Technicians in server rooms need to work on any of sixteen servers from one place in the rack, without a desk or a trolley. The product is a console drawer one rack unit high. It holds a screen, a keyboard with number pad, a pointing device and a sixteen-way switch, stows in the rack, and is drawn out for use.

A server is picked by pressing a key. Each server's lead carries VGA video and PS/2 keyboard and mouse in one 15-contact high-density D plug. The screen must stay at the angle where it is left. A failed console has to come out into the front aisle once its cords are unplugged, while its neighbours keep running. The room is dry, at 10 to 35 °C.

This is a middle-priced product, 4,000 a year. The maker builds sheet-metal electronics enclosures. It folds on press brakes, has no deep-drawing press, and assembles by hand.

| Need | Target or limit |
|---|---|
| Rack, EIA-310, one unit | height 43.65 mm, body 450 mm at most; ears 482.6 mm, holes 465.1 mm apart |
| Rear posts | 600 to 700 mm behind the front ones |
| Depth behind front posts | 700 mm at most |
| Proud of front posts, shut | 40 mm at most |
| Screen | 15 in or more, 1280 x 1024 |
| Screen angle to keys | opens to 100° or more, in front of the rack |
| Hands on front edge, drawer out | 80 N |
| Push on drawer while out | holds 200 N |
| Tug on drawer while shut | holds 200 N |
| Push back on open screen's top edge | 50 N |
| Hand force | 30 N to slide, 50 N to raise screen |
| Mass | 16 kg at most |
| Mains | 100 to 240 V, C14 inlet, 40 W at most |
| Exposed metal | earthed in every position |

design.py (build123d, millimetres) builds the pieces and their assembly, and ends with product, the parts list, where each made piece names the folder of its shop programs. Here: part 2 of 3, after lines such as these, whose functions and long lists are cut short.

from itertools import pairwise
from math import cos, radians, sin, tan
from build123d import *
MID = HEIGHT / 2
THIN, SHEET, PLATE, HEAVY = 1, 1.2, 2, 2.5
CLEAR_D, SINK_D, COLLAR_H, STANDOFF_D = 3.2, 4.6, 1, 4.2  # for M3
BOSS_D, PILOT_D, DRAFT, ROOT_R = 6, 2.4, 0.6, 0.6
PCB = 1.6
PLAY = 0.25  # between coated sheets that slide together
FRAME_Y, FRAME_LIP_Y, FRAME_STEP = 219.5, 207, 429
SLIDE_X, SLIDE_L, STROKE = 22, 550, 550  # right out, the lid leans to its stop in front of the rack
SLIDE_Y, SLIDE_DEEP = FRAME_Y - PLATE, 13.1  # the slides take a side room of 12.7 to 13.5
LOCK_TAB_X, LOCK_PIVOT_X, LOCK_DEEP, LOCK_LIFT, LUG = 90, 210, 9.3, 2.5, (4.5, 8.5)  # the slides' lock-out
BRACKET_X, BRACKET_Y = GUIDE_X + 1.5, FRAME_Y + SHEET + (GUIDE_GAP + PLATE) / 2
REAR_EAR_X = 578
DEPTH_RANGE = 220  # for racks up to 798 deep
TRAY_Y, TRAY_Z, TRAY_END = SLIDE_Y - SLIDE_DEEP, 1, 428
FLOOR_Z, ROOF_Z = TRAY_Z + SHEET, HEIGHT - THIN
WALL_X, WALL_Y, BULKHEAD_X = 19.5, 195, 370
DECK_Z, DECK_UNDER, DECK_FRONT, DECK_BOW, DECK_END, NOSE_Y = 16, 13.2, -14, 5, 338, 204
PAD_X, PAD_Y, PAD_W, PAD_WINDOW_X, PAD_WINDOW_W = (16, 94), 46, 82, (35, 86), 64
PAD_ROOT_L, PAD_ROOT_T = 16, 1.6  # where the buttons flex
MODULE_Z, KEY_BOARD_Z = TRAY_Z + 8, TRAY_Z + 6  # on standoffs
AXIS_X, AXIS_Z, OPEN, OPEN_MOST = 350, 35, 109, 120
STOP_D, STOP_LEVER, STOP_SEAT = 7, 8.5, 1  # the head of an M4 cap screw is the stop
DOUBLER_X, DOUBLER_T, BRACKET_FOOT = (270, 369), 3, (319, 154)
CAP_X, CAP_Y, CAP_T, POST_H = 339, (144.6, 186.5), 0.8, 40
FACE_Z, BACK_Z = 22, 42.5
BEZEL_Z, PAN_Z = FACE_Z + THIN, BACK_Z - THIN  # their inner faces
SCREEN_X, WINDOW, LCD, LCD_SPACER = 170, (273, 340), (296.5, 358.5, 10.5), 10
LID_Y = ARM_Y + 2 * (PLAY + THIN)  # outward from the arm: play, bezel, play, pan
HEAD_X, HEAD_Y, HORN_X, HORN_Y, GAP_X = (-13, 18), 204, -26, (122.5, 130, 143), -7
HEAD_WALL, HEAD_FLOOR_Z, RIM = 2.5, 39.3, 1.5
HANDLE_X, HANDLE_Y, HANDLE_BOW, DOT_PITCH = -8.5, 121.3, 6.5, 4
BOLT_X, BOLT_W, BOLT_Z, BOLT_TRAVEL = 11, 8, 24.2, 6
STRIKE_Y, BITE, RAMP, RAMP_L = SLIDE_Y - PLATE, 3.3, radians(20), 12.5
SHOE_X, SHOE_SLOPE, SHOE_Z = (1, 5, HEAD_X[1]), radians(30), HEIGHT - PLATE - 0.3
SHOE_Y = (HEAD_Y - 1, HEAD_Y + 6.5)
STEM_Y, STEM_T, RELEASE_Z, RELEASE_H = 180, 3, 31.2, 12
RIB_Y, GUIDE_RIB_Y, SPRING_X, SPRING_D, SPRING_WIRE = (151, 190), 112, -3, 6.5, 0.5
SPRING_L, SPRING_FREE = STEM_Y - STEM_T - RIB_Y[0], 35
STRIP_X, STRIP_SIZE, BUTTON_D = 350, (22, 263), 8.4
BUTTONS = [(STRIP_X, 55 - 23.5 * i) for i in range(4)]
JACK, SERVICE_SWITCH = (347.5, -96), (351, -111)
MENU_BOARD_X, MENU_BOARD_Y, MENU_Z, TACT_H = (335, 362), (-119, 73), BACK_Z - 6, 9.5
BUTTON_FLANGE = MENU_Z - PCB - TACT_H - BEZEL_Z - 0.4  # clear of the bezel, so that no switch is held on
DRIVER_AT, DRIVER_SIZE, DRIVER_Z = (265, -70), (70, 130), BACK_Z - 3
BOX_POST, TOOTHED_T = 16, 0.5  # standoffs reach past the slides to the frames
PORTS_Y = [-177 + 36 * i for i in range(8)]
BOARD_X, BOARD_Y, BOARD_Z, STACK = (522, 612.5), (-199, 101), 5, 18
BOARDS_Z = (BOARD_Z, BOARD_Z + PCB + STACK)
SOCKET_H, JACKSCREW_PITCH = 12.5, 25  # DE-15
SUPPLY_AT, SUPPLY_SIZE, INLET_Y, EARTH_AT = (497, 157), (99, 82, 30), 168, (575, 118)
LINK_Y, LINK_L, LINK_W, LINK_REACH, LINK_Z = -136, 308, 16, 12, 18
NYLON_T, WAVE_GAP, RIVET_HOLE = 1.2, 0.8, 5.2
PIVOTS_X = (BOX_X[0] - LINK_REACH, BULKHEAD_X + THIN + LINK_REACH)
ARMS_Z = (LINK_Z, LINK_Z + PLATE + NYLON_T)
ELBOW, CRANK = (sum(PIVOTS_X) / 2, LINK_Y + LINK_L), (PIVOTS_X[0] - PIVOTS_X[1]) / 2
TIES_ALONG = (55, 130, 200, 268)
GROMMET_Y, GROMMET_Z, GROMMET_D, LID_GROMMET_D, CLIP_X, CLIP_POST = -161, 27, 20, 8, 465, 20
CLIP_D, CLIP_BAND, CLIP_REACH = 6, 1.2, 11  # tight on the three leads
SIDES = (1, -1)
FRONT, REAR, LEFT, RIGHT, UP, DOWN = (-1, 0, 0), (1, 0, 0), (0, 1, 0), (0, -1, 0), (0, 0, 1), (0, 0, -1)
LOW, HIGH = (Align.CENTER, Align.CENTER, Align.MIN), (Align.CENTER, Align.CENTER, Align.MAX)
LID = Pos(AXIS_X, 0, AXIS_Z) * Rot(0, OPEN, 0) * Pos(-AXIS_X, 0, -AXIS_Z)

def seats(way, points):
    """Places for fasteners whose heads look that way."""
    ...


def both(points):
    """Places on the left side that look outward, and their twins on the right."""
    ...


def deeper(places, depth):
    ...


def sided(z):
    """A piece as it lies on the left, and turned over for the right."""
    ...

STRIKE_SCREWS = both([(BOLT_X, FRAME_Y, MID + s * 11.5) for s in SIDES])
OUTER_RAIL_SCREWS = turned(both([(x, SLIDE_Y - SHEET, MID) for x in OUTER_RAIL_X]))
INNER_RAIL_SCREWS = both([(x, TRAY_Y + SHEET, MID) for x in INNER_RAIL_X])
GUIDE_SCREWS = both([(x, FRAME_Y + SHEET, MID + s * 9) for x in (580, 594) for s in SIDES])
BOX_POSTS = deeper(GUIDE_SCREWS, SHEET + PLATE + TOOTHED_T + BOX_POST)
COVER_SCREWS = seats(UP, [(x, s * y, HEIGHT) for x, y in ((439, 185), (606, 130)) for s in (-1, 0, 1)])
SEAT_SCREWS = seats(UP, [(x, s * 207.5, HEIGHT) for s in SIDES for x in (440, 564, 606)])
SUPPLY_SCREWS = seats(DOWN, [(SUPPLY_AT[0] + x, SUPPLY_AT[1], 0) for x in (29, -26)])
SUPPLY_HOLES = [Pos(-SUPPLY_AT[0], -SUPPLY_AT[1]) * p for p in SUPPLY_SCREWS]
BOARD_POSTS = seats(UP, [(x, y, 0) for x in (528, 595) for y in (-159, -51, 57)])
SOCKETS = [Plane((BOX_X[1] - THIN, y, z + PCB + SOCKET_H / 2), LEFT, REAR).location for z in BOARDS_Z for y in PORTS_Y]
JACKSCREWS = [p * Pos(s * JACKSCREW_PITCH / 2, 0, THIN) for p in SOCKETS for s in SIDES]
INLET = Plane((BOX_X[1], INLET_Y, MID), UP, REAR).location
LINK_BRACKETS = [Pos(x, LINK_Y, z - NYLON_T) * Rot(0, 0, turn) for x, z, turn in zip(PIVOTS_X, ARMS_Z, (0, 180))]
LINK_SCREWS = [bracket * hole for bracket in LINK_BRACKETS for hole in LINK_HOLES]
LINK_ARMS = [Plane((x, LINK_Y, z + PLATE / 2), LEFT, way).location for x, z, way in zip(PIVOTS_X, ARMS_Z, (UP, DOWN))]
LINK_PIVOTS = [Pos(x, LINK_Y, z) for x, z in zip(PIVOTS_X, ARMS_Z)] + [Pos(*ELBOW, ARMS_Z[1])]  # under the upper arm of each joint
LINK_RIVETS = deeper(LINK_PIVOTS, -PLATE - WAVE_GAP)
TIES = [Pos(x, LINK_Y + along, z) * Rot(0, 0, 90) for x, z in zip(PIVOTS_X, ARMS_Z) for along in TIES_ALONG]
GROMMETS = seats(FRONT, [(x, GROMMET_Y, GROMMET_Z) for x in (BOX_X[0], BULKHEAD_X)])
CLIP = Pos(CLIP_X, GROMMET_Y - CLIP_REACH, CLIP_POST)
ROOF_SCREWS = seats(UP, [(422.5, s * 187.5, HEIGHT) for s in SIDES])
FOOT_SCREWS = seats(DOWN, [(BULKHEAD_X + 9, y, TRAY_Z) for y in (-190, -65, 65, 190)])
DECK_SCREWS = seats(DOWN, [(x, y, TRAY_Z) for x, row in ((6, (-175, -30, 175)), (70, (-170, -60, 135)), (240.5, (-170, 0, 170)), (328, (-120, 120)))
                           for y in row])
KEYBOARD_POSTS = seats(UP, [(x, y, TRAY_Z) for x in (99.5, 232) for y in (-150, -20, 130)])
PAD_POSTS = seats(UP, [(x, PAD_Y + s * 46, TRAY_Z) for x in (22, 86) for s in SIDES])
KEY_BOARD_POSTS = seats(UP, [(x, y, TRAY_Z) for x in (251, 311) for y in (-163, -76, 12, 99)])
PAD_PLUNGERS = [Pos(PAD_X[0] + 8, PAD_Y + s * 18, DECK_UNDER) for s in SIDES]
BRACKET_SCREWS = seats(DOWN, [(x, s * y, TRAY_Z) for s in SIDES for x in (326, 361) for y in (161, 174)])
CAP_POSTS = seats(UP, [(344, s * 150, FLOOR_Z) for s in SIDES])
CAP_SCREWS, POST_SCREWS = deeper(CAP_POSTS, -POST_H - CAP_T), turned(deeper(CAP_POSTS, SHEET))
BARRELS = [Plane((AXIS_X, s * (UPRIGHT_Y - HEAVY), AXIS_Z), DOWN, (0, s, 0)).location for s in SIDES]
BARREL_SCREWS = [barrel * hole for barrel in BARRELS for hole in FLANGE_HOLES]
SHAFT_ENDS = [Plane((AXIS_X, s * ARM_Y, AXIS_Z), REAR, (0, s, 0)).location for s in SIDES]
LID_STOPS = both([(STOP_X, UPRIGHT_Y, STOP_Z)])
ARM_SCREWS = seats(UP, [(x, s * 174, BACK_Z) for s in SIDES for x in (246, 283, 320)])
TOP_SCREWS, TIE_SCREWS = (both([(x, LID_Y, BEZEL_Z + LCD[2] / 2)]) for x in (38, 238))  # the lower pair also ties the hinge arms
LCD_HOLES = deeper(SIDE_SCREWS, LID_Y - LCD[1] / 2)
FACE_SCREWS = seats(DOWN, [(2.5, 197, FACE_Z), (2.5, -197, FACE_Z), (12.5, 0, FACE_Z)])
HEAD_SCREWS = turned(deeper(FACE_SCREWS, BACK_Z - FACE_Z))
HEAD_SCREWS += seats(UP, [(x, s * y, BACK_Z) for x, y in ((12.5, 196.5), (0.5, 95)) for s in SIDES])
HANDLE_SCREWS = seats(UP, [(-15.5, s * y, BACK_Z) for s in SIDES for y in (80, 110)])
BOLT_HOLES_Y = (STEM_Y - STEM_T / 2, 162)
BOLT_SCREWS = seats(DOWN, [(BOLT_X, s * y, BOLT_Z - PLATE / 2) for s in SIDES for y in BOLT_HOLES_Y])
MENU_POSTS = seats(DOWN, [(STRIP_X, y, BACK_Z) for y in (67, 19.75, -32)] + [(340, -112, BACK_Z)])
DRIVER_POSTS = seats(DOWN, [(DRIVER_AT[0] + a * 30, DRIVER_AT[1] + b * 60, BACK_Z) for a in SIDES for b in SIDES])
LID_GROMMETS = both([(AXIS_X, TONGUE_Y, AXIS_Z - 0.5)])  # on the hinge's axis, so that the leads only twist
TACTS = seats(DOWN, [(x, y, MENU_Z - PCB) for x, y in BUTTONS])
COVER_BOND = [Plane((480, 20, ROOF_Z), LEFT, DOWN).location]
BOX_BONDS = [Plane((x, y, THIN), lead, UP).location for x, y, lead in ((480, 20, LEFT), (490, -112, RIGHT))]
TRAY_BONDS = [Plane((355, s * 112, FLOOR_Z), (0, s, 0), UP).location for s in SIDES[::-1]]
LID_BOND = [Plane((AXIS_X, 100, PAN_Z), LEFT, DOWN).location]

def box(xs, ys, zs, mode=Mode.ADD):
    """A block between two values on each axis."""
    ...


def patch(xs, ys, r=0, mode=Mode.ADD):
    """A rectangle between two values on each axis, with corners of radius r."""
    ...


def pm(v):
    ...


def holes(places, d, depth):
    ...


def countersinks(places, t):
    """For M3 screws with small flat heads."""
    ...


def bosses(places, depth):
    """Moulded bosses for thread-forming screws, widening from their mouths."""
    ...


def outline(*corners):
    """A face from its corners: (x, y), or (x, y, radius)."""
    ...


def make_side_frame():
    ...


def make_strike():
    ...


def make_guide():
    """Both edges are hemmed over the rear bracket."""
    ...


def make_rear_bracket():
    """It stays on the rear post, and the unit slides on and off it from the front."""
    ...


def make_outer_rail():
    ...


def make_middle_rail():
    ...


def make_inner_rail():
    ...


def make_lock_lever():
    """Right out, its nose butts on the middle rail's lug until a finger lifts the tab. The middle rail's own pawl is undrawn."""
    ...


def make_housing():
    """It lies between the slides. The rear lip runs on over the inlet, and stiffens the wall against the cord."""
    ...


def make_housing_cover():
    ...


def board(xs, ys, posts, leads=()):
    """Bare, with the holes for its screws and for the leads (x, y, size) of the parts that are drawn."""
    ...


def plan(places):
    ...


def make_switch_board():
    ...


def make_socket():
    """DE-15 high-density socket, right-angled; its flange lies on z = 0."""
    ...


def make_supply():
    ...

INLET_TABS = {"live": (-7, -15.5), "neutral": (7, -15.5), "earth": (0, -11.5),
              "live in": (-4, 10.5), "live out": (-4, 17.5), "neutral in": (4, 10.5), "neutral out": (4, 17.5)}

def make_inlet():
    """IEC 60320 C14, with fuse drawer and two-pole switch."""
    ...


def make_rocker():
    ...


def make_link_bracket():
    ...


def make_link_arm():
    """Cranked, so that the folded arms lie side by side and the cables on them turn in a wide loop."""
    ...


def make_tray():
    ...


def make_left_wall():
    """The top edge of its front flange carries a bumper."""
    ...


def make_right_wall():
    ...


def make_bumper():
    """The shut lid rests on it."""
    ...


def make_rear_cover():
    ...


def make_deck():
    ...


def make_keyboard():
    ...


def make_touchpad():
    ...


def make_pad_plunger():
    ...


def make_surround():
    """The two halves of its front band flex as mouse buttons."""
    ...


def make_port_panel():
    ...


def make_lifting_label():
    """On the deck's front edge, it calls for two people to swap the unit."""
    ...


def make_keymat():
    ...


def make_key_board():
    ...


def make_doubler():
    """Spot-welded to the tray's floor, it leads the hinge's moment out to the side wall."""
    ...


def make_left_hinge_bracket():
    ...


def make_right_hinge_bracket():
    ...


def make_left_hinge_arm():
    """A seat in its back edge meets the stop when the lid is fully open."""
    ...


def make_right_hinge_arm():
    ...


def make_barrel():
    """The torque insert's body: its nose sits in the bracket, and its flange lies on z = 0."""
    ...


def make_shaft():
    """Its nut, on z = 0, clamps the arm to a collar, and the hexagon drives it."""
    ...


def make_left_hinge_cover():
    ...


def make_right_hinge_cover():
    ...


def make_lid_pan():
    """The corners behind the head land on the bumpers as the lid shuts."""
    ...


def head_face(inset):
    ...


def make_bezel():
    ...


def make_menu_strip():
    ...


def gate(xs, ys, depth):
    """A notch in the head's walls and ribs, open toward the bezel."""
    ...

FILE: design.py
def shoe(ys, depth):
    """A ramp on the head's side. It runs under the frame's top flange, and presses down a lid that was left ajar."""
    front, crest, rear = SHOE_X
    top = [(front, SHOE_Z), (crest, SHOE_Z), (rear, SHOE_Z - (rear - crest) * tan(SHOE_SLOPE))]
    with BuildPart(mode=Mode.PRIVATE) as ramp:
        with BuildSketch(Plane.XZ.offset(-max(ys))):
            add(outline(*top, *[(x, z + depth) for x, z in top[::-1]]))
        extrude(amount=max(ys) - min(ys))
    return ramp.part


def make_head():
    deep, seat = HEAD_FLOOR_Z - FACE_Z, Pos(0, 0, FACE_Z)
    with BuildPart() as head:
        extrude(Pos(0, 0, HEAD_FLOOR_Z) * head_face(0), -deep, taper=DRAFT)
        extrude(seat * head_face(HEAD_WALL - 0.2), deep, taper=DRAFT, mode=Mode.SUBTRACT)
        extrude(Pos(0, 0, HEAD_FLOOR_Z) * head_face(0), PAN_Z - HEAD_FLOOR_Z)
        with BuildSketch(Plane.XY.offset(HEAD_FLOOR_Z)):  # ribs
            for s in SIDES:
                for y in RIB_Y:
                    patch((HEAD_X[0] + 1.5, HEAD_X[1] - 1.5), (s * y, s * (y - 1.8)))
                for y in (56.8, GUIDE_RIB_Y):
                    patch((GAP_X + 1.5, HEAD_X[1] - 1.5), (s * y, s * (y - 1.8)))
            for x, y in plan(HEAD_SCREWS[2:5]):  # these bosses join the rear wall
                patch((x + 1.6, HEAD_X[1] - 1.5), (y - 2.6, y + 2.6))
        extrude(amount=BEZEL_Z - HEAD_FLOOR_Z, taper=DRAFT)
        with BuildSketch(Plane.XY.offset(FACE_Z)):  # the bezel's seat
            add(head_face(RIM - 0.3))
            patch((0, HEAD_X[1]), pm(LID_Y))
        extrude(amount=THIN, mode=Mode.SUBTRACT)
        bosses([Plane((x, y, BEZEL_Z), z_dir=DOWN).location for x, y in plan(HEAD_SCREWS)], HEAD_FLOOR_Z - BEZEL_Z)
        holes(deeper(HEAD_SCREWS, THIN), PILOT_D, PAN_Z - HEAD_FLOOR_Z)
        for s in SIDES:
            gate((BOLT_X - BOLT_W / 2 - 0.25, BOLT_X + BOLT_W / 2 + 0.25), (s * (GUIDE_RIB_Y - 5), s * FRAME_Y), BOLT_Z + PLATE / 2 + 0.2)
            gate((HEAD_X[0] - 1, HEAD_X[0] + 4), (s * (STEM_Y - STEM_T - BOLT_TRAVEL - 0.1), s * (STEM_Y + 0.1)), RELEASE_Z + RELEASE_H / 2 + 0.3)
            gate((SPRING_X - 2.4, SPRING_X + 2.4), (s * (RIB_Y[0] - 3), s * (RIB_Y[0] + 1)), RELEASE_Z + 2.3)
            add(shoe([s * y for y in SHOE_Y], -HEAD_WALL))
    return head.part


def handle_face(inset):
    front, side = HORN_X + inset, HANDLE_Y - inset
    with BuildSketch() as face:
        with BuildLine():
            ThreePointArc((front, side), (front - HANDLE_BOW, 0), (front, -side))
            Polyline((front, -side), (HANDLE_X - inset, -side), (HANDLE_X - inset, side), (front, side))
        make_face()
    return face.sketch


def make_handle():
    """A trough for the fingers, open to the lid's back, with a dotted grip under it."""
    wall, deep = 2.5, PAN_Z - FACE_Z
    with BuildPart() as handle:
        for inset, nose, mode in ((0, 6, Mode.ADD), (wall, 6 - wall, Mode.SUBTRACT)):
            with BuildPart(mode=mode) as body:
                extrude(Pos(0, 0, PAN_Z) * handle_face(inset), inset - deep, taper=DRAFT)
                fillet(body.edges().group_by(Axis.Z)[0].sort_by(Axis.X)[0], nose)
                fillet(body.edges().filter_by(lambda e: e.center().X > HANDLE_X - inset - 1 and abs(e.center().Y) > 100), 3 - 0.8 * inset)
        bosses(deeper(HANDLE_SCREWS, THIN), deep - wall)
        dots = [(HANDLE_X - 4.5 - row * (3.8 - 1.2 * (i / 22) ** 2), DOT_PITCH * (i + row % 2 / 2), FACE_Z) for row in range(4) for i in range(-22, 23 - row % 2)]
        holes(seats(DOWN, dots), 1.2, 0.3)
    return handle.part


def make_bolt():
    """The ramp rides over the strike as the drawer shuts. Countersunk on both faces, so that it serves either side."""
    front, rear, tail, tip = BOLT_X - BOLT_W / 2, BOLT_X + BOLT_W / 2, GUIDE_RIB_Y - 5, STRIKE_Y + BITE
    crest, neck = front + 1.6, HEAD_Y + BOLT_TRAVEL + 1.5
    with BuildPart() as bolt:
        extrude(outline((front, tail, 1), (rear, tail, 1), (rear, neck, 1), (crest + RAMP_L, neck, 1),
                        (crest + RAMP_L, tip - RAMP_L * tan(RAMP), 1), (crest, tip, 2), (front, tip, 1)), PLATE / 2, both=True)
        for way in (UP, DOWN):
            countersinks(seats(way, [(BOLT_X, y, way[2] * PLATE / 2) for y in BOLT_HOLES_Y]), PLATE)
    return bolt.part


def make_release():
    """Thumb wedge, stem, two bosses for the bolt, and the rod that carries the spring."""
    face, stem = HEAD_X[0] - 0.3, STEM_Y - STEM_T
    with BuildPart() as release:
        with BuildSketch():
            add(outline((face, 163), (face, 186), (face - 7.5, 184, 0.8), (face - 7.5, 181, 2), (face - 1, 163)))
            add(outline((face - 2, 176, 0.5), (face - 2, 183, 0.5), (face - 5, 182, 0.5)), mode=Mode.SUBTRACT)
            patch((face, BOLT_X), (stem, STEM_Y))
            patch((BOLT_X - 1, BOLT_X + 1), BOLT_HOLES_Y)
            with Locations(*[(BOLT_X, y) for y in BOLT_HOLES_Y]):
                Circle(BOSS_D / 2 + 0.1)
                Circle(PILOT_D / 2 - 0.03, mode=Mode.SUBTRACT)
        extrude(amount=RELEASE_H / 2, both=True, taper=DRAFT)
        with Locations(*seats(LEFT, [(SPRING_X, stem + 1, 0)])):
            Cylinder(2, SPRING_L + 5, align=HIGH)
    return release.part


def make_lcd():
    with BuildPart() as lcd:
        with Locations((SCREEN_X, 0, BEZEL_Z)):
            Box(*LCD, align=LOW)
            Box(WINDOW[0] + 1, WINDOW[1] + 1, 0.6, align=LOW, mode=Mode.SUBTRACT)
        holes(LCD_HOLES, 3, 5)
    return lcd.part


def make_driver():
    with BuildPart() as driver:
        with Locations((*DRIVER_AT, DRIVER_Z)):
            Box(*DRIVER_SIZE, PCB, align=HIGH)
            Box(DRIVER_SIZE[0] - 20, DRIVER_SIZE[1] - 20, PCB + 3, align=HIGH)  # its parts
        holes(deeper(DRIVER_POSTS, DRIVER_Z - BACK_Z - PCB), CLEAR_D, PCB)
    return driver.part


def make_menu_board():
    """Drawn parts side up; it lies turned over in the lid."""
    leads = [(SERVICE_SWITCH[0], s * 4.1 - SERVICE_SWITCH[1], 1.5) for s in SIDES] + [(JACK[0] + 4.9, -JACK[1], 1.4)]
    return board(MENU_BOARD_X, [-y for y in MENU_BOARD_Y], [(x, -y) for x, y in plan(MENU_POSTS)], leads)

def make_button():
    """Stands on its switch at z = 0; the flange keeps it behind the bezel."""
    flange, rim = BUTTON_FLANGE, BUTTON_D / 2 + 1
    with BuildPart() as button:
        with BuildSketch(Plane.XZ) as section:
            add(outline((0, 0), (1.2, 0), (1.3, flange + 1.6), (2.8, flange + 1.6), (2.9, flange - 1.2), (rim, flange - 1.2), (rim, flange),
                        (BUTTON_D / 2, flange), (BUTTON_D / 2 - 0.05, flange + 3.6, 0.8), (0, flange + 3.6)))
        revolve(axis=Axis.Z)
    return button.part


def make_tact_body():
    with BuildPart() as body:
        Box(6, 6, 3.5, align=LOW)
        with GridLocations(0, 4.5, 1, 2):
            Box(9, 0.7, 0.3, align=LOW)
        holes([Pos(0, 0, 3.5)], 3.7, 1.3)
    return body.part


def make_tact_plunger():
    with BuildPart() as plunger:
        with Locations((0, 0, TACT_H)):
            Cylinder(1.75, TACT_H - 2.7, align=HIGH)
    return plunger.part


def make_service_switch():
    with BuildPart() as body:
        Box(4.4, 8.6, 4.5, align=LOW)
        box(pm(0.85), pm(2.1), (3.5, 4.5), Mode.SUBTRACT)
    return body.part


def make_service_lever():
    with BuildPart() as lever:
        box(pm(0.75), (-2, 0), (3.55, 13))
    return lever.part


def make_jack():
    length = 14  # of a 3.5 mm plug
    with BuildPart() as jack:
        Box(9, 9, 9, align=LOW)
        Cylinder(3, length, align=LOW)
        holes([Pos(0, 0, length)], 3.6, length)
    return jack.part


# ---------------------------------------------------------------- small bought parts

def screw(d, length, head, height, flat=False):
    """A cross-recessed screw with a flat or a raised head."""
    top = 0 if flat else height
    with BuildPart() as part:
        Cylinder(d / 2, length, align=HIGH)
        if flat:
            Cone(d / 2, head / 2, height, align=HIGH)
        else:
            Cylinder(head / 2, height, align=LOW)
            fillet(part.edges().sort_by(Axis.Z)[-1], 0.6 * height)
        with Locations(Pos(0, 0, top), Pos(0, 0, top) * Rot(0, 0, 90)):
            Box(0.8 * d, 0.2 * d, 0.3 * d, align=HIGH, mode=Mode.SUBTRACT)
    return part.part

def flat_screw(length):
    return screw(3, length, SINK_D, (SINK_D - 3) / 2, flat=True)


def ring(outside, bore, height):
    with BuildPart() as part:
        Cylinder(outside / 2, height, align=LOW)
        Cylinder(bore / 2, height, align=LOW, mode=Mode.SUBTRACT)
    return part.part


def hexagon(flats, height, d, stud=0, depth=None):
    """A nut, or a spacer with or without a stud."""
    with BuildPart() as part:
        with BuildSketch():
            RegularPolygon(flats / 2, 6, major_radius=False)
        extrude(amount=height)
        holes([Pos(0, 0, height)], d, depth or height)
        if stud:
            Cylinder(d / 2, stud, align=HIGH)
    return part.part


def rod(d, length):
    with BuildPart() as part:
        Cylinder(d / 2, length, align=LOW)
        chamfer(part.edges().filter_by(GeomType.CIRCLE), d / 10)
    return part.part


def make_rivet():
    """As set: its hollow end is rolled over a washer."""
    grip = WAVE_GAP + 2 * PLATE + NYLON_T + THIN
    with BuildPart() as rivet:
        with BuildSketch(Plane.XZ):
            add(outline((0, 1.5), (4.5, 1.5, 1.2), (4.5, 0), (2.5, 0), (2.5, -grip), (3.75, -grip), (3.75, -grip - 1.2, 0.6),
                        (1.75, -grip - 1.2, 0.6), (1.75, -grip + 0.2), (0, -grip + 1)))
        revolve(axis=Axis.Z)
    return rivet.part


def make_cap_screw():
    with BuildPart() as cap:
        Cylinder(STOP_D / 2, 4, align=LOW)
        Cylinder(2, 6, align=HIGH)
        with BuildSketch(Plane.XY.offset(4)):
            RegularPolygon(1.5, 6, major_radius=False)
        extrude(amount=-2.2, mode=Mode.SUBTRACT)
    return cap.part


def make_clip():
    """A P-clip, screwed down at the origin."""
    with BuildPart() as clip:
        with BuildSketch(Plane.YZ):
            patch((-5, CLIP_REACH), (0, 2 * CLIP_BAND))
            with Locations((CLIP_REACH, CLIP_D / 2 + CLIP_BAND)):
                Circle(CLIP_D / 2 + CLIP_BAND)
                Circle(CLIP_D / 2, mode=Mode.SUBTRACT)
        extrude(amount=5, both=True)
        holes([Pos(0, 0, 2 * CLIP_BAND)], 4.4, 2 * CLIP_BAND)
    return clip.part


def grommet(hole, bore, flange):
    with BuildPart() as part:
        with Locations((0, 0, -THIN / 2)):
            Cylinder(hole / 2 + 2, THIN + 2 * flange)
            Cylinder(hole / 2 + 2, THIN, mode=Mode.SUBTRACT)
            Cylinder(hole / 2, THIN)
            Cylinder(bore / 2, THIN + 2 * flange, mode=Mode.SUBTRACT)
    return part.part


def make_tie():
    """Drawn round a link arm and the cables on it."""
    with BuildPart() as tie:
        with BuildSketch(Plane.YZ):
            patch(pm(LINK_W / 2 + 0.9), (-0.9, PLATE + 4.9), 0.9)
            patch(pm(LINK_W / 2), (0, PLATE + 4), mode=Mode.SUBTRACT)
        extrude(amount=1.25, both=True)
        box(pm(2.3), pm(2.5), (PLATE + 4, PLATE + 7.6))
    return tie.part


def make_ring_terminal():
    with BuildPart() as terminal:
        Cylinder(4, 0.75, align=LOW)
        box((0, 9), pm(1.4), (0, 0.75))
        box((8, 14), pm(1.65), (0, 3.3))
        holes([Pos(0, 0, 0.75)], 4.3, 0.75)
    return terminal.part


# ---------------------------------------------------------------- assembly

RAILS = [Plane((SLIDE_X, s * SLIDE_Y, MID), REAR, (0, -s, 0)).location for s in SIDES]
ON_MENU_BOARD = {name: Plane((*at, MENU_Z - PCB), REAR, DOWN).location for name, at in (("jack", JACK), ("switch", SERVICE_SWITCH))}
EARTHS = [Pos(*EARTH_AT, THIN + 4.75 * i) * Rot(0, 0, 45 + 90 * i) for i in range(2)]  # the inlet's lead lies lowest, under a nut of its own
BONDS = COVER_BOND + BOX_BONDS + TRAY_BONDS + [LID * LID_BOND[0]]
BOND_SHEETS = ["Housing cover-1", "Housing-1", "Housing-1", "Tray-1", "Tray-1", "Lid pan-1"]
BOND_STUDS = [place * Pos(0, 0, -SHEET if sheet == "Tray-1" else -THIN) for place, sheet in zip(BONDS, BOND_SHEETS)]
FLAT, FORMING = "countersunk screw M3 x {}, small head, cross recess, locking patch", "thread-forming countersunk screw 3 x 8 for plastics, small head"


def thread(d, start, end, pitch=0.5, male=True):
    return {"male": male, "d": d, "pitch": pitch, "from": [0, 0, start], "to": [0, 0, end]}


def unit(name, material, finish, grams, *threads, **more):
    return {"bought": name, "material": material, "finish": finish, "grams": grams, "threads": list(threads), **more}


def tapped_at(places, d, depth, pitch=0.5):
    return [{"male": False, "d": d, "pitch": pitch, "from": p.position, "to": q.position} for p, q in zip(places, deeper(places, depth))]


def flat(length):
    return unit(FLAT.format(length), "steel", "blackened steel", 0.055 * length, thread(3, -0.8, -length))


def spacer(length, stud, depth=7):
    return unit(f"male-female hexagon standoff M3 x {length} + {stud}", "brass", "brass", 0.2 * length, thread(3, 0, -stud), thread(3, length, length - depth, male=False))


def in_lid(places):
    return [LID * p for p in places]


if __name__ == "__main__":
    flat3, flat4, flat6, flat8 = map(flat_screw, (3, 4, 6, 8))
    pan4, pan6, low3, low4 = screw(3, 4, 5.6, 2.4), screw(3, 6, 5.6, 2.4), screw(4, 3, 8, 1.5), screw(4, 4, 8, 1.5)
    post = {length: ring(STANDOFF_D, 3, length) for length in (3, 5, 6, 8, BOX_POST)}

    def copies(piece, places):
        return [place * piece for place in places]

    assembly = Compound(children=[
        *copies(make_side_frame(), sided(MID)),  # Side frame
        *copies(make_guide(), sided(MID)),  # Guide
        *copies(make_rear_bracket(), sided(MID)),  # Rear bracket
        *copies(make_strike(), [Pos(0, s * (SLIDE_Y - PLATE / 2)) for s in SIDES]),  # Strike
        *copies(flat4, STRIKE_SCREWS),  # Strike screw
        *copies(make_outer_rail(), RAILS),  # Outer rail
        *copies(make_middle_rail(), RAILS),  # Middle rail
        *copies(make_inner_rail(), RAILS),  # Inner rail
        *copies(make_lock_lever(), [Pos(0, s * (SLIDE_Y - LOCK_DEEP), MID) for s in SIDES]),  # Lock lever
        *copies(low3, OUTER_RAIL_SCREWS),  # Outer rail screw
        *copies(low4, INNER_RAIL_SCREWS),  # Inner rail screw
        Pos() * make_housing(),  # Housing-1
        Pos() * make_housing_cover(),  # Housing cover-1
        *copies(flat3, COVER_SCREWS),  # Cover screw
        *copies(flat3, SEAT_SCREWS),  # Seat screw
        *copies(post[5], BOARD_POSTS),  # Board standoff
        *copies(post[BOX_POST], BOX_POSTS),  # Housing standoff
        *copies(ring(6, CLEAR_D, TOOTHED_T), deeper(BOX_POSTS, -BOX_POST)),  # Frame washer
        *copies(flat8, GUIDE_SCREWS),  # Guide screw
        *copies(make_switch_board(), [Pos(0, 0, z) for z in BOARDS_Z]),  # Switch board
        *copies(make_socket(), SOCKETS),  # Port socket
        *copies(hexagon(4.75, 4.8, 2.84, 5, 4), JACKSCREWS),  # Jackscrew
        *copies(hexagon(5.5, STACK, 3, 5, 7), deeper(BOARD_POSTS, -BOARD_Z - PCB)),  # Board spacer
        *copies(pan6, deeper(BOARD_POSTS, -BOARDS_Z[1] - PCB)),  # Board screw
        Pos(*SUPPLY_AT, THIN) * make_supply(),  # Power supply-1
        *copies(flat4, SUPPLY_SCREWS),  # Supply screw
        INLET * make_inlet(),  # Inlet-1
        INLET * Pos(0, 14, 2) * Rot(0, -9, 0) * make_rocker(),  # Rocker-1
        Pos(*EARTH_AT) * rod(4, 12),  # Earth stud-1
        *copies(rod(4, 8), BOND_STUDS),  # Bond stud
        *copies(ring(8, 4.3, 0.8), BONDS + EARTHS),  # Toothed washer
        *copies(make_ring_terminal(), deeper(BONDS + EARTHS, -0.8)),  # Ring terminal
        *copies(hexagon(7, 3.2, 4), deeper(BONDS + EARTHS, -1.55)),  # Earth nut
        *copies(grommet(GROMMET_D, 15, 2), GROMMETS),  # Grommet
        CLIP * Pos(0, 0, -CLIP_POST) * ring(7.1, 4, CLIP_POST),  # Clip standoff-1
        CLIP * make_clip(),  # Cable clip-1
        CLIP * Pos(0, 0, 2 * CLIP_BAND) * screw(4, 8, 8, 3.1),  # Clip screw-1
        *copies(make_link_bracket(), LINK_BRACKETS),  # Link bracket
        *copies(make_link_arm(), LINK_ARMS),  # Link arm
        *copies(make_rivet(), LINK_RIVETS),  # Link rivet
        *copies(ring(10, 5.3, 0.5), deeper(LINK_PIVOTS, -PLATE)),  # Wave washer
        *copies(ring(15, 5.3, NYLON_T), deeper(LINK_PIVOTS, NYLON_T)),  # Link washer
        *copies(ring(10, 5.3, THIN), deeper(LINK_PIVOTS, NYLON_T + PLATE + THIN)),  # Rivet washer
        *copies(flat4, LINK_SCREWS),  # Link screw
        *copies(make_tie(), TIES),  # Cable tie
        Pos() * make_tray(),  # Tray-1
        *copies(make_doubler(), sided(FLOOR_Z + DOUBLER_T / 2)),  # Hinge doubler
        Pos() * make_left_wall(),  # Left wall-1
        Pos() * make_right_wall(),  # Right wall-1
        *copies(make_bumper(), [Pos(WALL_X + THIN / 2, s * (WALL_Y + 5), PAN_Z) for s in SIDES]),  # Bumper
        Pos() * make_rear_cover(),  # Rear cover-1
        *copies(flat4, ROOF_SCREWS + FOOT_SCREWS),  # Rear cover screw
        Pos() * make_deck(),  # Deck-1
        *copies(flat8, DECK_SCREWS),  # Deck screw
        Pos() * make_keyboard(),  # Keyboard-1
        Pos() * make_touchpad(),  # Touchpad-1
        *copies(make_pad_plunger(), PAD_PLUNGERS),  # Touchpad plunger
        Pos() * make_surround(),  # Touchpad surround-1
        *copies(post[8], KEYBOARD_POSTS + PAD_POSTS),  # Module standoff
        *copies(pan6, deeper(KEYBOARD_POSTS + PAD_POSTS, TRAY_Z - MODULE_Z - THIN)),  # Module screw
        Pos(0, 0, KEY_BOARD_Z) * make_key_board(),  # Port key board-1
        *copies(post[6], KEY_BOARD_POSTS),  # Key board standoff
        *copies(pan6, deeper(KEY_BOARD_POSTS, TRAY_Z - KEY_BOARD_Z - PCB)),  # Key board screw
        Pos() * make_keymat(),  # Keymat-1
        Pos() * make_port_panel(),  # Port panel-1
        Pos() * make_lifting_label(),  # Lifting label-1
        Pos() * make_left_hinge_bracket(),  # Left hinge bracket-1
        Pos() * make_right_hinge_bracket(),  # Right hinge bracket-1
        *copies(flat8, BRACKET_SCREWS),  # Bracket screw
        *copies(make_cap_screw(), LID_STOPS),  # Lid stop
        *copies(make_barrel(), BARRELS),  # Hinge barrel
        *copies(make_cap_screw(), BARREL_SCREWS),  # Barrel screw
        *copies(make_shaft(), in_lid(SHAFT_ENDS)),  # Hinge shaft
        *copies(hexagon(10, 3, 6), in_lid(SHAFT_ENDS)),  # Hinge nut
        Pos() * make_left_hinge_cover(),  # Left hinge cover-1
        Pos() * make_right_hinge_cover(),  # Right hinge cover-1
        *copies(ring(5, 3, POST_H), CAP_POSTS),  # Cover post
        *copies(flat6, POST_SCREWS + CAP_SCREWS),  # Post screw
        LID * make_left_hinge_arm(),  # Left hinge arm-1
        LID * make_right_hinge_arm(),  # Right hinge arm-1
        *copies(flat4, in_lid(ARM_SCREWS)),  # Arm screw
        LID * make_lid_pan(),  # Lid pan-1
        LID * make_bezel(),  # Bezel-1
        *copies(flat6, in_lid(TOP_SCREWS)),  # Side screw
        *copies(flat8, in_lid(TIE_SCREWS)),  # Tie screw
        LID * make_lcd(),  # LCD-1
        *copies(ring(7, CLEAR_D, 2 * PLAY), in_lid(LCD_HOLES[:2])),  # LCD washer
        *copies(hexagon(5.5, LCD_SPACER, 3, 4, 7), in_lid(deeper(LCD_HOLES[:2], -2 * PLAY))),  # LCD spacer
        *copies(hexagon(5.5, LCD_SPACER - PLATE, 3, 4, 5), in_lid(LCD_HOLES[2:])),  # Tie spacer
        LID * make_driver(),  # Display controller-1
        *copies(post[3], in_lid(DRIVER_POSTS)),  # Controller standoff
        *copies(pan4, in_lid(deeper(DRIVER_POSTS, DRIVER_Z - BACK_Z - PCB))),  # Controller screw
        LID * Pos(0, 0, MENU_Z) * Rot(180, 0, 0) * make_menu_board(),  # Menu board-1
        *copies(post[6], in_lid(MENU_POSTS)),  # Menu standoff
        *copies(pan6, in_lid(deeper(MENU_POSTS, MENU_Z - BACK_Z - PCB))),  # Menu screw
        *copies(make_tact_body(), in_lid(TACTS)),  # Tactile switch
        *copies(make_tact_plunger(), in_lid(TACTS)),  # Switch plunger
        *copies(make_button(), in_lid(deeper(TACTS, -TACT_H))),  # Menu button
        LID * ON_MENU_BOARD["switch"] * make_service_switch(),  # Upgrade switch-1
        LID * ON_MENU_BOARD["switch"] * make_service_lever(),  # Upgrade lever-1
        LID * ON_MENU_BOARD["jack"] * make_jack(),  # Upgrade jack-1
        LID * make_menu_strip(),  # Menu strip-1
        *copies(grommet(LID_GROMMET_D, 5, 1.8), in_lid(LID_GROMMETS)),  # Lid grommet
        LID * make_head(),  # Lid head-1
        LID * make_handle(),  # Handle-1
        *copies(flat8, in_lid(HEAD_SCREWS + HANDLE_SCREWS)),  # Back screw
        *copies(flat8, in_lid(FACE_SCREWS)),  # Face screw
        *copies(make_bolt(), in_lid(sided(BOLT_Z))),  # Catch bolt

        *copies(make_release(), in_lid(sided(RELEASE_Z))),  # Release
        *copies(flat8, in_lid(BOLT_SCREWS)),  # Bolt screw
        *copies(ring(SPRING_D, SPRING_D - 2 * SPRING_WIRE, SPRING_L), in_lid(both([(SPRING_X, RIB_Y[0], RELEASE_Z)]))),  # Catch spring
    ])

    # ------------------------------------------------------------ product

    def made(name, material, finish, **more):
        return {name: {"folder": name.lower().replace(" ", "_"), "material": material, "finish": finish, **more}}

    def pick(name, *numbers):
        return [f"{name}-{n}" for n in numbers]

    def one(*names):
        return [f"{name}-1" for name in names]

    def pair(*names):
        return [copy for name in names for copy in pick(name, 1, 2)]

    def every(name, places):
        return pick(name, *range(1, len(places) + 1))

    def opened(*point):
        return (LID * Pos(*point)).position

    def lid_way(way):
        return Vector(way).rotate(Axis.Y, OPEN)

    def put(names, way=None, travel=60, **more):
        return {"put": names, **({"from": way, "travel": travel} if way else {}), **more}

    def drive(name, places, first=1, travel=12):
        """Steps that put fasteners in along their axes."""
        ways = {}
        for n, place in enumerate(places, first):
            ways.setdefault(tuple(round(v, 4) + 0 for v in Plane(place).z_dir), []).append(f"{name}-{n}")
        return [put(names, way, travel) for way, names in ways.items()]

    def earthed(n, way):
        return [put([f"{name}-{n}"], way) for name in ("Toothed washer", "Ring terminal", "Earth nut")]

    def riveted(n, arm=None):
        """A joint of the link; with an arm, that is laid on its nylon washer first."""
        above = ([f"Link washer-{n}", arm] if arm else []) + [f"Wave washer-{n}"]
        return [*[put([copy], UP) for copy in above], put([f"Rivet washer-{n}"], DOWN), put([f"Link rivet-{n}"], UP)]

    def pressed(name, places, sheet):
        return [[copy, sheet, "press"] for copy in every(name, places)]

    STEEL, GREY, DARK, ZINC = "steel DC01", "#55585c paint", "#4b4e53 plastic", "zinc steel"
    SLIDE = "ball-bearing chassis slide 35 x 550, three members, full extension, 25 kg, lock-out 500 N with front release lever"
    HINGE = "torque hinge insert with flange, barrel 13 x 20, 4.5 N m, greased, 20000 cycles"
    MAINS = "IEC appliance inlet with switch and fuse T2A, C14, 10 A, snap-in, 1 mm"
    TACT, SELECTOR = "tactile switch 6 x 6 x 9.5, surface mount, 1.6 N", "miniature changeover slide switch, 2 mm travel, lever 8.5"
    PAD = "PS/2 touchpad module 5 V 0.05 W with two click switches"
    FACE, BACK, LID_TOP = lid_way(DOWN), lid_way(UP), lid_way(FRONT)
    OUT = {"drawer": STROKE}
    LIFTED, DROPPED = ({"left lock": angle, "right lock": angle} for angle in (LOCK_LIFT, 0))
    HAND = (("Left", 1, 1), ("Right", 2, -1))
    self_tapping = unit(FORMING, "steel", "blackened steel", 0.4, thread(3, -0.8, -8, -1.3))
    pan_head = {length: {"bought": f"ISO7045 M3x{length}"} for length in (4, 6)}

    pieces = {}
    for name in ("Side frame", "Guide", "Rear bracket", "Housing", "Housing cover", "Tray", "Rear cover", "Lid pan", "Bezel", "Left wall", "Right wall"):
        pieces |= made(name, STEEL, GREY)
    for name in ("Strike", "Link bracket", "Link arm", "Catch bolt"):
        pieces |= made(name, STEEL, ZINC)
    for name in ("Left hinge cover", "Right hinge cover"):
        pieces |= made(name, STEEL, "black paint")
    for name in ("Deck", "Lid head", "Handle", "Release"):
        pieces |= made(name, "PC-ABS V0", "#55585c plastic")
    for name in ("Port panel", "Menu strip"):
        pieces |= made(name, "PC", "#1c1e22 plastic")
    for name in ("Switch board", "Port key board", "Menu board"):
        pieces |= made(name, "FR4", "green plastic")
    pieces |= made("Touchpad surround", "ABS", "#cfcdc6 paint") | made("Menu button", "ABS", "#8a8d90 plastic")
    pieces |= made("Keymat", "silicone", "#b9bdc0 rubber") | made("Catch spring", "spring steel", "steel")
    pieces |= made("Hinge doubler", "structural steel S355", GREY)
    pieces |= made("Lifting label", "PC", "#f2c200 plastic")
    for side, _, _ in HAND:
        pieces |= made(f"{side} hinge bracket", "steel C45", "nickel") | made(f"{side} hinge arm", "steel C45", "nickel")
    pieces |= {
        **dict.fromkeys(("Supply screw", "Strike screw", "Link screw", "Rear cover screw", "Arm screw"), flat(4)),
        **dict.fromkeys(("Post screw", "Side screw"), flat(6)),
        **dict.fromkeys(("Guide screw", "Bracket screw", "Tie screw"), flat(8)),
        **dict.fromkeys(("Deck screw", "Back screw", "Face screw", "Bolt screw"), self_tapping),
        **dict.fromkeys(("Board screw", "Module screw", "Key board screw", "Menu screw"), pan_head[6]),
        "Controller screw": pan_head[4],
        **dict.fromkeys(("Cover screw", "Seat screw"), flat(3)),
        "Clip screw": {"bought": "ISO7045 M4x8"},
        "Outer rail screw": unit("low head screw M4 x 3, cross recess, locking patch", "steel", ZINC, 0.8, thread(4, 0, -3, 0.7)),
        "Inner rail screw": unit("low head screw M4 x 4, cross recess, locking patch", "steel", ZINC, 0.9, thread(4, 0, -4, 0.7)),
        **{f"{name} standoff": {"bought": f"STANDOFF M3x{length}"}
           for name, length in (("Housing", BOX_POST), ("Board", 5), ("Module", 8), ("Key board", 6), ("Controller", 3), ("Menu", 6))},
        "Clip standoff": {"bought": f"STANDOFF M4x{CLIP_POST}"},
        "Board spacer": spacer(STACK, 5),
        "LCD washer": {"bought": "ISO7089 M3"},
        "LCD spacer": spacer(LCD_SPACER, 4),
        "Tie spacer": spacer(LCD_SPACER - PLATE, 4, 5),
        "Cover post": unit("brass spacer M3 x 40, tapped through, round 5", "brass", "brass", 4.5, thread(3, 0, POST_H, male=False)),
        "Jackscrew": unit("D-sub jackscrew 4-40 UNC", "brass", "nickel", 0.7, thread(2.84, 0, -5, 0.635)),
        "Outer rail": unit(SLIDE, ZINC, ZINC, 270),
        "Middle rail": unit(SLIDE, ZINC, ZINC, 255),
        "Inner rail": unit(SLIDE, ZINC, ZINC, 175),
        "Lock lever": unit(SLIDE, ZINC, ZINC, 20),
        "Port socket": unit("D-sub DE-15 high-density socket, right-angled", "pbt", "#2a55a8 plastic", 9,
                            *tapped_at([Pos(s * JACKSCREW_PITCH / 2, 0) for s in SIDES], 2.84, 6, 0.635)),
        "Power supply": unit("enclosed power supply 12 V 50 W, 4.2 A, 99 x 82 x 30", "aluminium", "aluminium", 230, *tapped_at(SUPPLY_HOLES, 3, 4)),
        "Inlet": unit(MAINS, "pa6", "black plastic", 27),
        "Rocker": unit(MAINS, "pc", "black plastic", 1.5),
        "Earth stud": {"bought": "STUD M4x12"},
        "Bond stud": {"bought": "STUD M4x8"},
        "Earth nut": {"bought": "ISO4032 M4"},
        "Toothed washer": unit("toothed lock washer DIN 6798 A M4", "spring steel", ZINC, 0.2),
        "Frame washer": unit("toothed lock washer DIN 6798 J M3", "spring steel", ZINC, 0.1),
        "Ring terminal": unit("crimp ring terminal M4, bare, 0.5-1.5 mm2", "copper, tinned", "tin", 0.6),
        "Grommet": unit("rubber grommet for a 20 mm hole, 20 x 15, 1 mm panel", "rubber", "black rubber", 1.6),
        "Lid grommet": unit("rubber grommet for an 8 mm hole, 8 x 5, 1 mm panel", "rubber", "black rubber", 0.5),
        "Bumper": unit("rubber edge trim, U for 1 mm sheet, 3 x 6, cut to 5", "rubber", "black rubber", 0.1),
        "Cable clip": unit("nylon P-clip 6 mm, 10 wide, M4, black", "pa6", "black plastic", 0.65, flexible=True),
        "Link rivet": unit("semi-tubular rivet 5 x 10, oval head, steel, grips 7.0", ZINC, ZINC, 1.7, set=True),
        "Wave washer": {"bought": "DIN137 M5"},  # it holds the arm flat on the wide washer, and follows its wear
        "Link washer": unit("plastic washer M5, 5.3 x 15 x 1.2, wide, nylon", "pa6", "white plastic", 0.2),
        "Rivet washer": {"bought": "ISO7089 M5"},
        "Cable tie": unit("cable tie 2.5 x 100, nylon, 80 N", "pa66", "black plastic", 0.3, flexible=True),
        "Keyboard": unit("notebook keyboard module, 99 scissor keys, PS/2 encoder, 5 V 0.1 W", "abs", DARK, 380),
        "Touchpad": unit(PAD, "pbt", "#5d6068 plastic", 60),
        "Touchpad plunger": unit(PAD, "pom", "black plastic", 0.02),
        **dict.fromkeys(("Lid stop", "Barrel screw"), {"bought": "ISO4762 M4x6"}),
        "Hinge barrel": unit(HINGE, "hardened steel", ZINC, 22),
        "Hinge shaft": unit(HINGE, "hardened steel", "steel", 8, thread(6, -0.3, 4, 1)),
        "Hinge nut": unit("thin hexagon nut M6, class 05, locking patch", "steel", ZINC, 1.3, thread(6, 0, 3, 1, male=False)),  # ISO 4035, tightened to 8 N m
        "LCD": unit("17 inch LCD module 1280 x 1024, LED backlight, 12 V 16 W", "glass", "#9a999b plastic", 1450,
                    *tapped_at(LCD_HOLES, 3, 5)),
        "Display controller": unit("LCD controller module, VGA to LVDS, with backlight driver, 12 V 3 W", "FR4", "green plastic", 70),
        "Tactile switch": unit(TACT, "pa6", "black plastic", 0.25),
        "Switch plunger": unit(TACT, "pom", "grey plastic", 0.03),
        "Upgrade switch": unit(SELECTOR, ZINC, ZINC, 0.4),
        "Upgrade lever": unit(SELECTOR, "pom", "black plastic", 0.04),
        "Upgrade jack": unit("3.5 mm jack socket, upright, for circuit boards", "pbt", "black plastic", 1.5),
    }
    BOND, PIVOT = ("Bond stud", "Toothed washer", "Ring terminal", "Earth nut"), ("Link rivet", "Wave washer", "Link washer", "Rivet washer")

    tray = (one("Tray", "Left wall", "Right wall", "Rear cover", "Deck", "Keyboard", "Touchpad", "Touchpad surround", "Port key board", "Keymat", "Port panel", "Lifting label",
                "Left hinge bracket", "Right hinge bracket", "Left hinge cover", "Right hinge cover")
            + pair("Inner rail", "Hinge doubler", "Touchpad plunger", "Lid stop", "Hinge barrel", "Cover post", "Bumper")
            + ["Link bracket-2", "Grommet-2"] + [f"{name}-2" for name in PIVOT] + pick("Link screw", 3, 4)
            + [c for name in BOND for c in pick(name, 4, 5)] + every("Barrel screw", BARREL_SCREWS) + every("Post screw", POST_SCREWS + CAP_SCREWS)
            + every("Inner rail screw", INNER_RAIL_SCREWS) + every("Rear cover screw", ROOF_SCREWS + FOOT_SCREWS)
            + every("Deck screw", DECK_SCREWS) + every("Bracket screw", BRACKET_SCREWS)
            + [c for name in ("Module standoff", "Module screw") for c in every(name, KEYBOARD_POSTS + PAD_POSTS)]
            + [c for name in ("Key board standoff", "Key board screw") for c in every(name, KEY_BOARD_POSTS)])
    lid = (one("Lid pan", "Bezel", "Lid head", "Handle", "LCD", "Display controller", "Menu board", "Menu strip",
               "Left hinge arm", "Right hinge arm", "Upgrade switch", "Upgrade jack")
           + pair("Catch spring", "Side screw", "Tie screw", "LCD washer", "LCD spacer", "Tie spacer", "Lid grommet", "Hinge shaft", "Hinge nut")
           + [f"{name}-6" for name in BOND]
           + every("Arm screw", ARM_SCREWS) + every("Back screw", HEAD_SCREWS + HANDLE_SCREWS) + every("Face screw", FACE_SCREWS)
           + [c for name in ("Controller standoff", "Controller screw", "Menu standoff", "Menu screw", "Tactile switch")
              for c in pick(name, 1, 2, 3, 4)])

    def harness(out, dy, dz):
        """From the housing's clip along both link arms, in a loop over the elbow, to the tray's grommet. It lies `out` from the arms' middle."""
        def along(body, n, s):
            ties = [[body, (PIVOTS_X[n] + s * out, LINK_Y + y, ARMS_Z[n] + PLATE + 2), (0, s, 0)] for y in TIES_ALONG]
            r = (CRANK + out) * cos(radians(45))
            return (ties + [[body, (ELBOW[0] + s * r, ELBOW[1] - 20 + r, ARMS_Z[1] + 8), (-1, s, 0)]])[::s]
        wall, bulkhead = (g.position + Vector(0, dy, dz) for g in GROMMETS)
        clip = (CLIP_X, GROMMET_Y + 0.45 * dy, CLIP_POST + CLIP_D / 2 + 0.55 * dz)
        return [["frame", clip, FRONT], ["frame", wall, FRONT], ["frame", wall + Vector(-12, 5), (-1, 1, 0)], *along("rear arm", 0, 1),
                *along("front arm", 1, -1), ["tray", bulkhead + Vector(12, 5), (-1, -1, 0)], ["tray", bulkhead, FRONT]]

    def mouth(plug, z):
        """Of a side-entry plug at the front edge of a switch board."""
        return BOARD_X[0] + 1, plug[1], z + 2

    def earth_lead(*stations):
        return {"d": 2.4, "finish": "green plastic", "through": list(stations)}

    def bond(n, body, way):
        """A lead leaves (1) or enters (-1) the terminal on a bond stud."""
        return [body, lug(BONDS[n - 1]), Plane(BONDS[n - 1]).x_dir * way]

    def wire(d, colour, body, *stations):
        return {"d": d, "finish": f"{colour} plastic", "through": [[body, at, way] for at, way in stations]}

    def ps2(plug):
        """Supply, ground, data and clock, side by side."""
        return [(colour, plug[1] + 1.5 - i) for i, colour in enumerate(("red", "black", "white", "yellow"))]

    def tab(name):
        return (INLET * Pos(*INLET_TABS[name], -32)).position

    def terminal(n):
        return SUPPLY_AT[0] + 40, SUPPLY_AT[1] - 33.25 + 9.5 * n, THIN + 19.5

    def lug(place):
        return (place * Pos(14, 0, 2.4)).position

    lower, upper, keys = BOARDS_Z[0] + PCB, BOARDS_Z[1] + PCB, KEY_BOARD_Z + PCB
    driver_edge, pad_root = DRIVER_AT[0] + DRIVER_SIZE[0] / 2, PAD_WINDOW_X[0] + PAD_ROOT_L / 2

    product = {
        "name": "1U LCD KVM console drawer, 17 inch, 16 ports",
        "yearly": 4000,
        "pieces": pieces,
        "bodies": {
            "frame": pair("Side frame"),
            "left bracket": ["Rear bracket-1"],
            "right bracket": ["Rear bracket-2"],
            "left rail": ["Middle rail-1"],
            "right rail": ["Middle rail-2"],
            "tray": tray,
            "left lock": ["Lock lever-1"],
            "right lock": ["Lock lever-2"],
            "lid": lid,
            "left catch": one("Catch bolt", "Release") + pick("Bolt screw", 1, 2),
            "right catch": ["Catch bolt-2", "Release-2"] + pick("Bolt screw", 3, 4),
            "rear arm": ["Link arm-1"] + [f"{name}-3" for name in PIVOT] + pick("Cable tie", 1, 2, 3, 4),
            "front arm": ["Link arm-2"] + pick("Cable tie", 5, 6, 7, 8),
            "rocker": ["Rocker-1"],
            "upgrade lever": ["Upgrade lever-1"],
            **{f"button {n}": [f"Menu button-{n}", f"Switch plunger-{n}"] for n in range(1, 5)},  # the button only lies on its plunger
        },
        "joins": [
            *[[f"Guide-{n}", f"Side frame-{n}", "weld"] for n in (1, 2)],  # spot welds
            *[[copy, "Tray-1", "weld"] for copy in one("Left wall", "Right wall") + pair("Hinge doubler")],  # spot welds
            # standoffs and studs are self-clinching: the sheet flows into a groove under their heads; "press"
            *pressed("Housing standoff", BOX_POSTS, "Housing-1"), *pressed("Board standoff", BOARD_POSTS, "Housing-1"),
            *[[copy, "Housing-1", "press"] for copy in one("Earth stud", "Clip standoff")],
            *[[copy, sheet, "press"] for copy, sheet in zip(every("Bond stud", BONDS), BOND_SHEETS)],
            *pressed("Module standoff", KEYBOARD_POSTS + PAD_POSTS, "Tray-1"), *pressed("Key board standoff", KEY_BOARD_POSTS, "Tray-1"),
            *pressed("Controller standoff", DRIVER_POSTS, "Lid pan-1"), *pressed("Menu standoff", MENU_POSTS, "Lid pan-1"),
            *[[copy, f"Switch board-{1 + i // len(PORTS_Y)}", "solder"] for i, copy in enumerate(every("Port socket", SOCKETS))],
            *[[copy, "Menu board-1", "solder"] for copy in every("Tactile switch", TACTS) + one("Upgrade switch", "Upgrade jack")],
            *[[copy, f"Link arm-{1 + i // len(TIES_ALONG)}", "tie"] for i, copy in enumerate(every("Cable tie", TIES))],
            *[[f"Link rivet-{n}", f"Rivet washer-{n}", "stake"] for n in (1, 2, 3)],
            *[[f"Bumper-{n}", f"{side} wall-1", "glue"] for side, n, _ in HAND],
            ["Inlet-1", "Housing-1", "snap"], ["Port panel-1", "Deck-1", "glue"], ["Lifting label-1", "Deck-1", "glue"], ["Menu strip-1", "Bezel-1", "glue"],  # adhesive-backed film
            ["Touchpad surround-1", "Touchpad-1", "glue"],
        ],
        "joints": [
            # the tray rides on the middle rails, not on the frame; both catches hold it shut, both lock levers hold it out
            {"name": "drawer", "type": "slide", "on": "frame", "moves": "tray", "at": [SLIDE_X, 0, MID], "axis": FRONT, "range": [0, STROKE],
             "holds_by": ["Lock lever-1", "Middle rail-1"]},
            *[{"name": f"{side.lower()} lock", "type": "hinge", "on": "tray", "moves": f"{side.lower()} lock",
               "at": [LOCK_PIVOT_X, s * (SLIDE_Y - LOCK_DEEP), MID], "axis": LEFT, "range": [0, LOCK_LIFT]} for side, _, s in HAND],
            *[{"name": f"{side.lower()} rail", "type": "slide", "on": "frame", "moves": f"{side.lower()} rail", "at": [SLIDE_X, s * SLIDE_Y, MID],
               "axis": FRONT, "range": [0, STROKE / 2]} for side, _, s in HAND],
            {"name": "lid", "type": "hinge", "on": "tray", "moves": "lid", "at": [AXIS_X, 0, AXIS_Z], "axis": LEFT, "range": [-OPEN, OPEN_MOST - OPEN],
             "after": OUT, "holds_by": ["Hinge barrel-1", "Hinge shaft-1"]},
            *[{"name": f"{side.lower()} catch", "type": "slide", "on": "lid", "moves": f"{side.lower()} catch", "at": opened(BOLT_X, s * STEM_Y, BOLT_Z),
               "axis": [0, -s, 0], "range": [0, BOLT_TRAVEL]} for side, _, s in HAND],
            *[{"name": f"{side.lower()} depth", "type": "slide", "on": "frame", "moves": f"{side.lower()} bracket", "at": [REAR_EAR_X, s * BRACKET_Y, MID],
               "axis": REAR, "range": [0.1 - BRACKET_X, DEPTH_RANGE], "comes_out": True} for side, _, s in HAND],
            # the link has no stops of its own: the drawer's stroke limits both of its hinges
            {"name": "link", "type": "hinge", "on": "frame", "moves": "rear arm", "at": LINK_RIVETS[0].position, "axis": UP},
            {"name": "elbow", "type": "hinge", "on": "rear arm", "moves": "front arm", "at": LINK_RIVETS[2].position, "axis": UP},
            {"name": "power", "type": "hinge", "on": "frame", "moves": "rocker", "at": (INLET * Pos(0, 14, 2)).position, "axis": Plane(INLET).y_dir, "range": [0, 18]},
            {"name": "upgrade", "type": "slide", "on": "lid", "moves": "upgrade lever", "at": opened(*SERVICE_SWITCH, BEZEL_Z), "axis": RIGHT, "range": [0, 2]},
            *[{"name": f"button {n}", "type": "slide", "on": "lid", "moves": f"button {n}", "at": opened(*at, FACE_Z), "axis": BACK, "range": [0, 0.25]}
              for n, at in enumerate(BUTTONS, 1)],
        ],
        # no gearing: the balls roll the middle rails along at about half speed, and the slides' own tabs end both travels
        "couples": [{"follows": f"{side.lower()} rail", "drive": "drawer", "ratio": 0.5,
                     "between": [f"Middle rail-{n}", f"Inner rail-{n}"]} for side, n, _ in HAND],
        "loops": [{"between": ["front arm", "tray"], "at": LINK_RIVETS[1].position, "axis": UP}],
        "limbs": [{"name": f"{side.lower()} click", "of": "Touchpad surround-1", "with": [f"Touchpad plunger-{n}"],
                   "box": [[PAD_X[0] - 1, min(PAD_Y, PAD_Y + s * PAD_W), DECK_UNDER - 1], [pad_root, max(PAD_Y, PAD_Y + s * PAD_W), DECK_Z]],
                   "at": [pad_root, PAD_Y + s * 36, DECK_UNDER + 1.8], "axis": RIGHT, "range": [0, 1]} for side, n, s in HAND],
        "stops": [
            {"joint": "lid", "at": -OPEN, "between": ["Lid pan-1", "Bumper-1"]},
            {"joint": "lid", "at": OPEN_MOST - OPEN, "between": ["Left hinge arm-1", "Lid stop-1"]},
            *[{"joint": f"{side.lower()} catch", "at": at, "between": [f"Release-{n}", "Lid head-1"]} for side, n, _ in HAND for at in (0, BOLT_TRAVEL)],
            *[{"joint": f"{side.lower()} depth", "at": 0.1 - BRACKET_X, "between": [f"Rear bracket-{n}", f"Side frame-{n}"]} for side, n, _ in HAND],
        ],
        "springs": [{"copy": f"Catch spring-{n}", "from": ["lid", opened(SPRING_X, s * RIB_Y[0], RELEASE_Z)],
                     "to": [f"{side.lower()} catch", opened(SPRING_X, s * (RIB_Y[0] + SPRING_L), RELEASE_Z)]} for side, n, s in HAND],
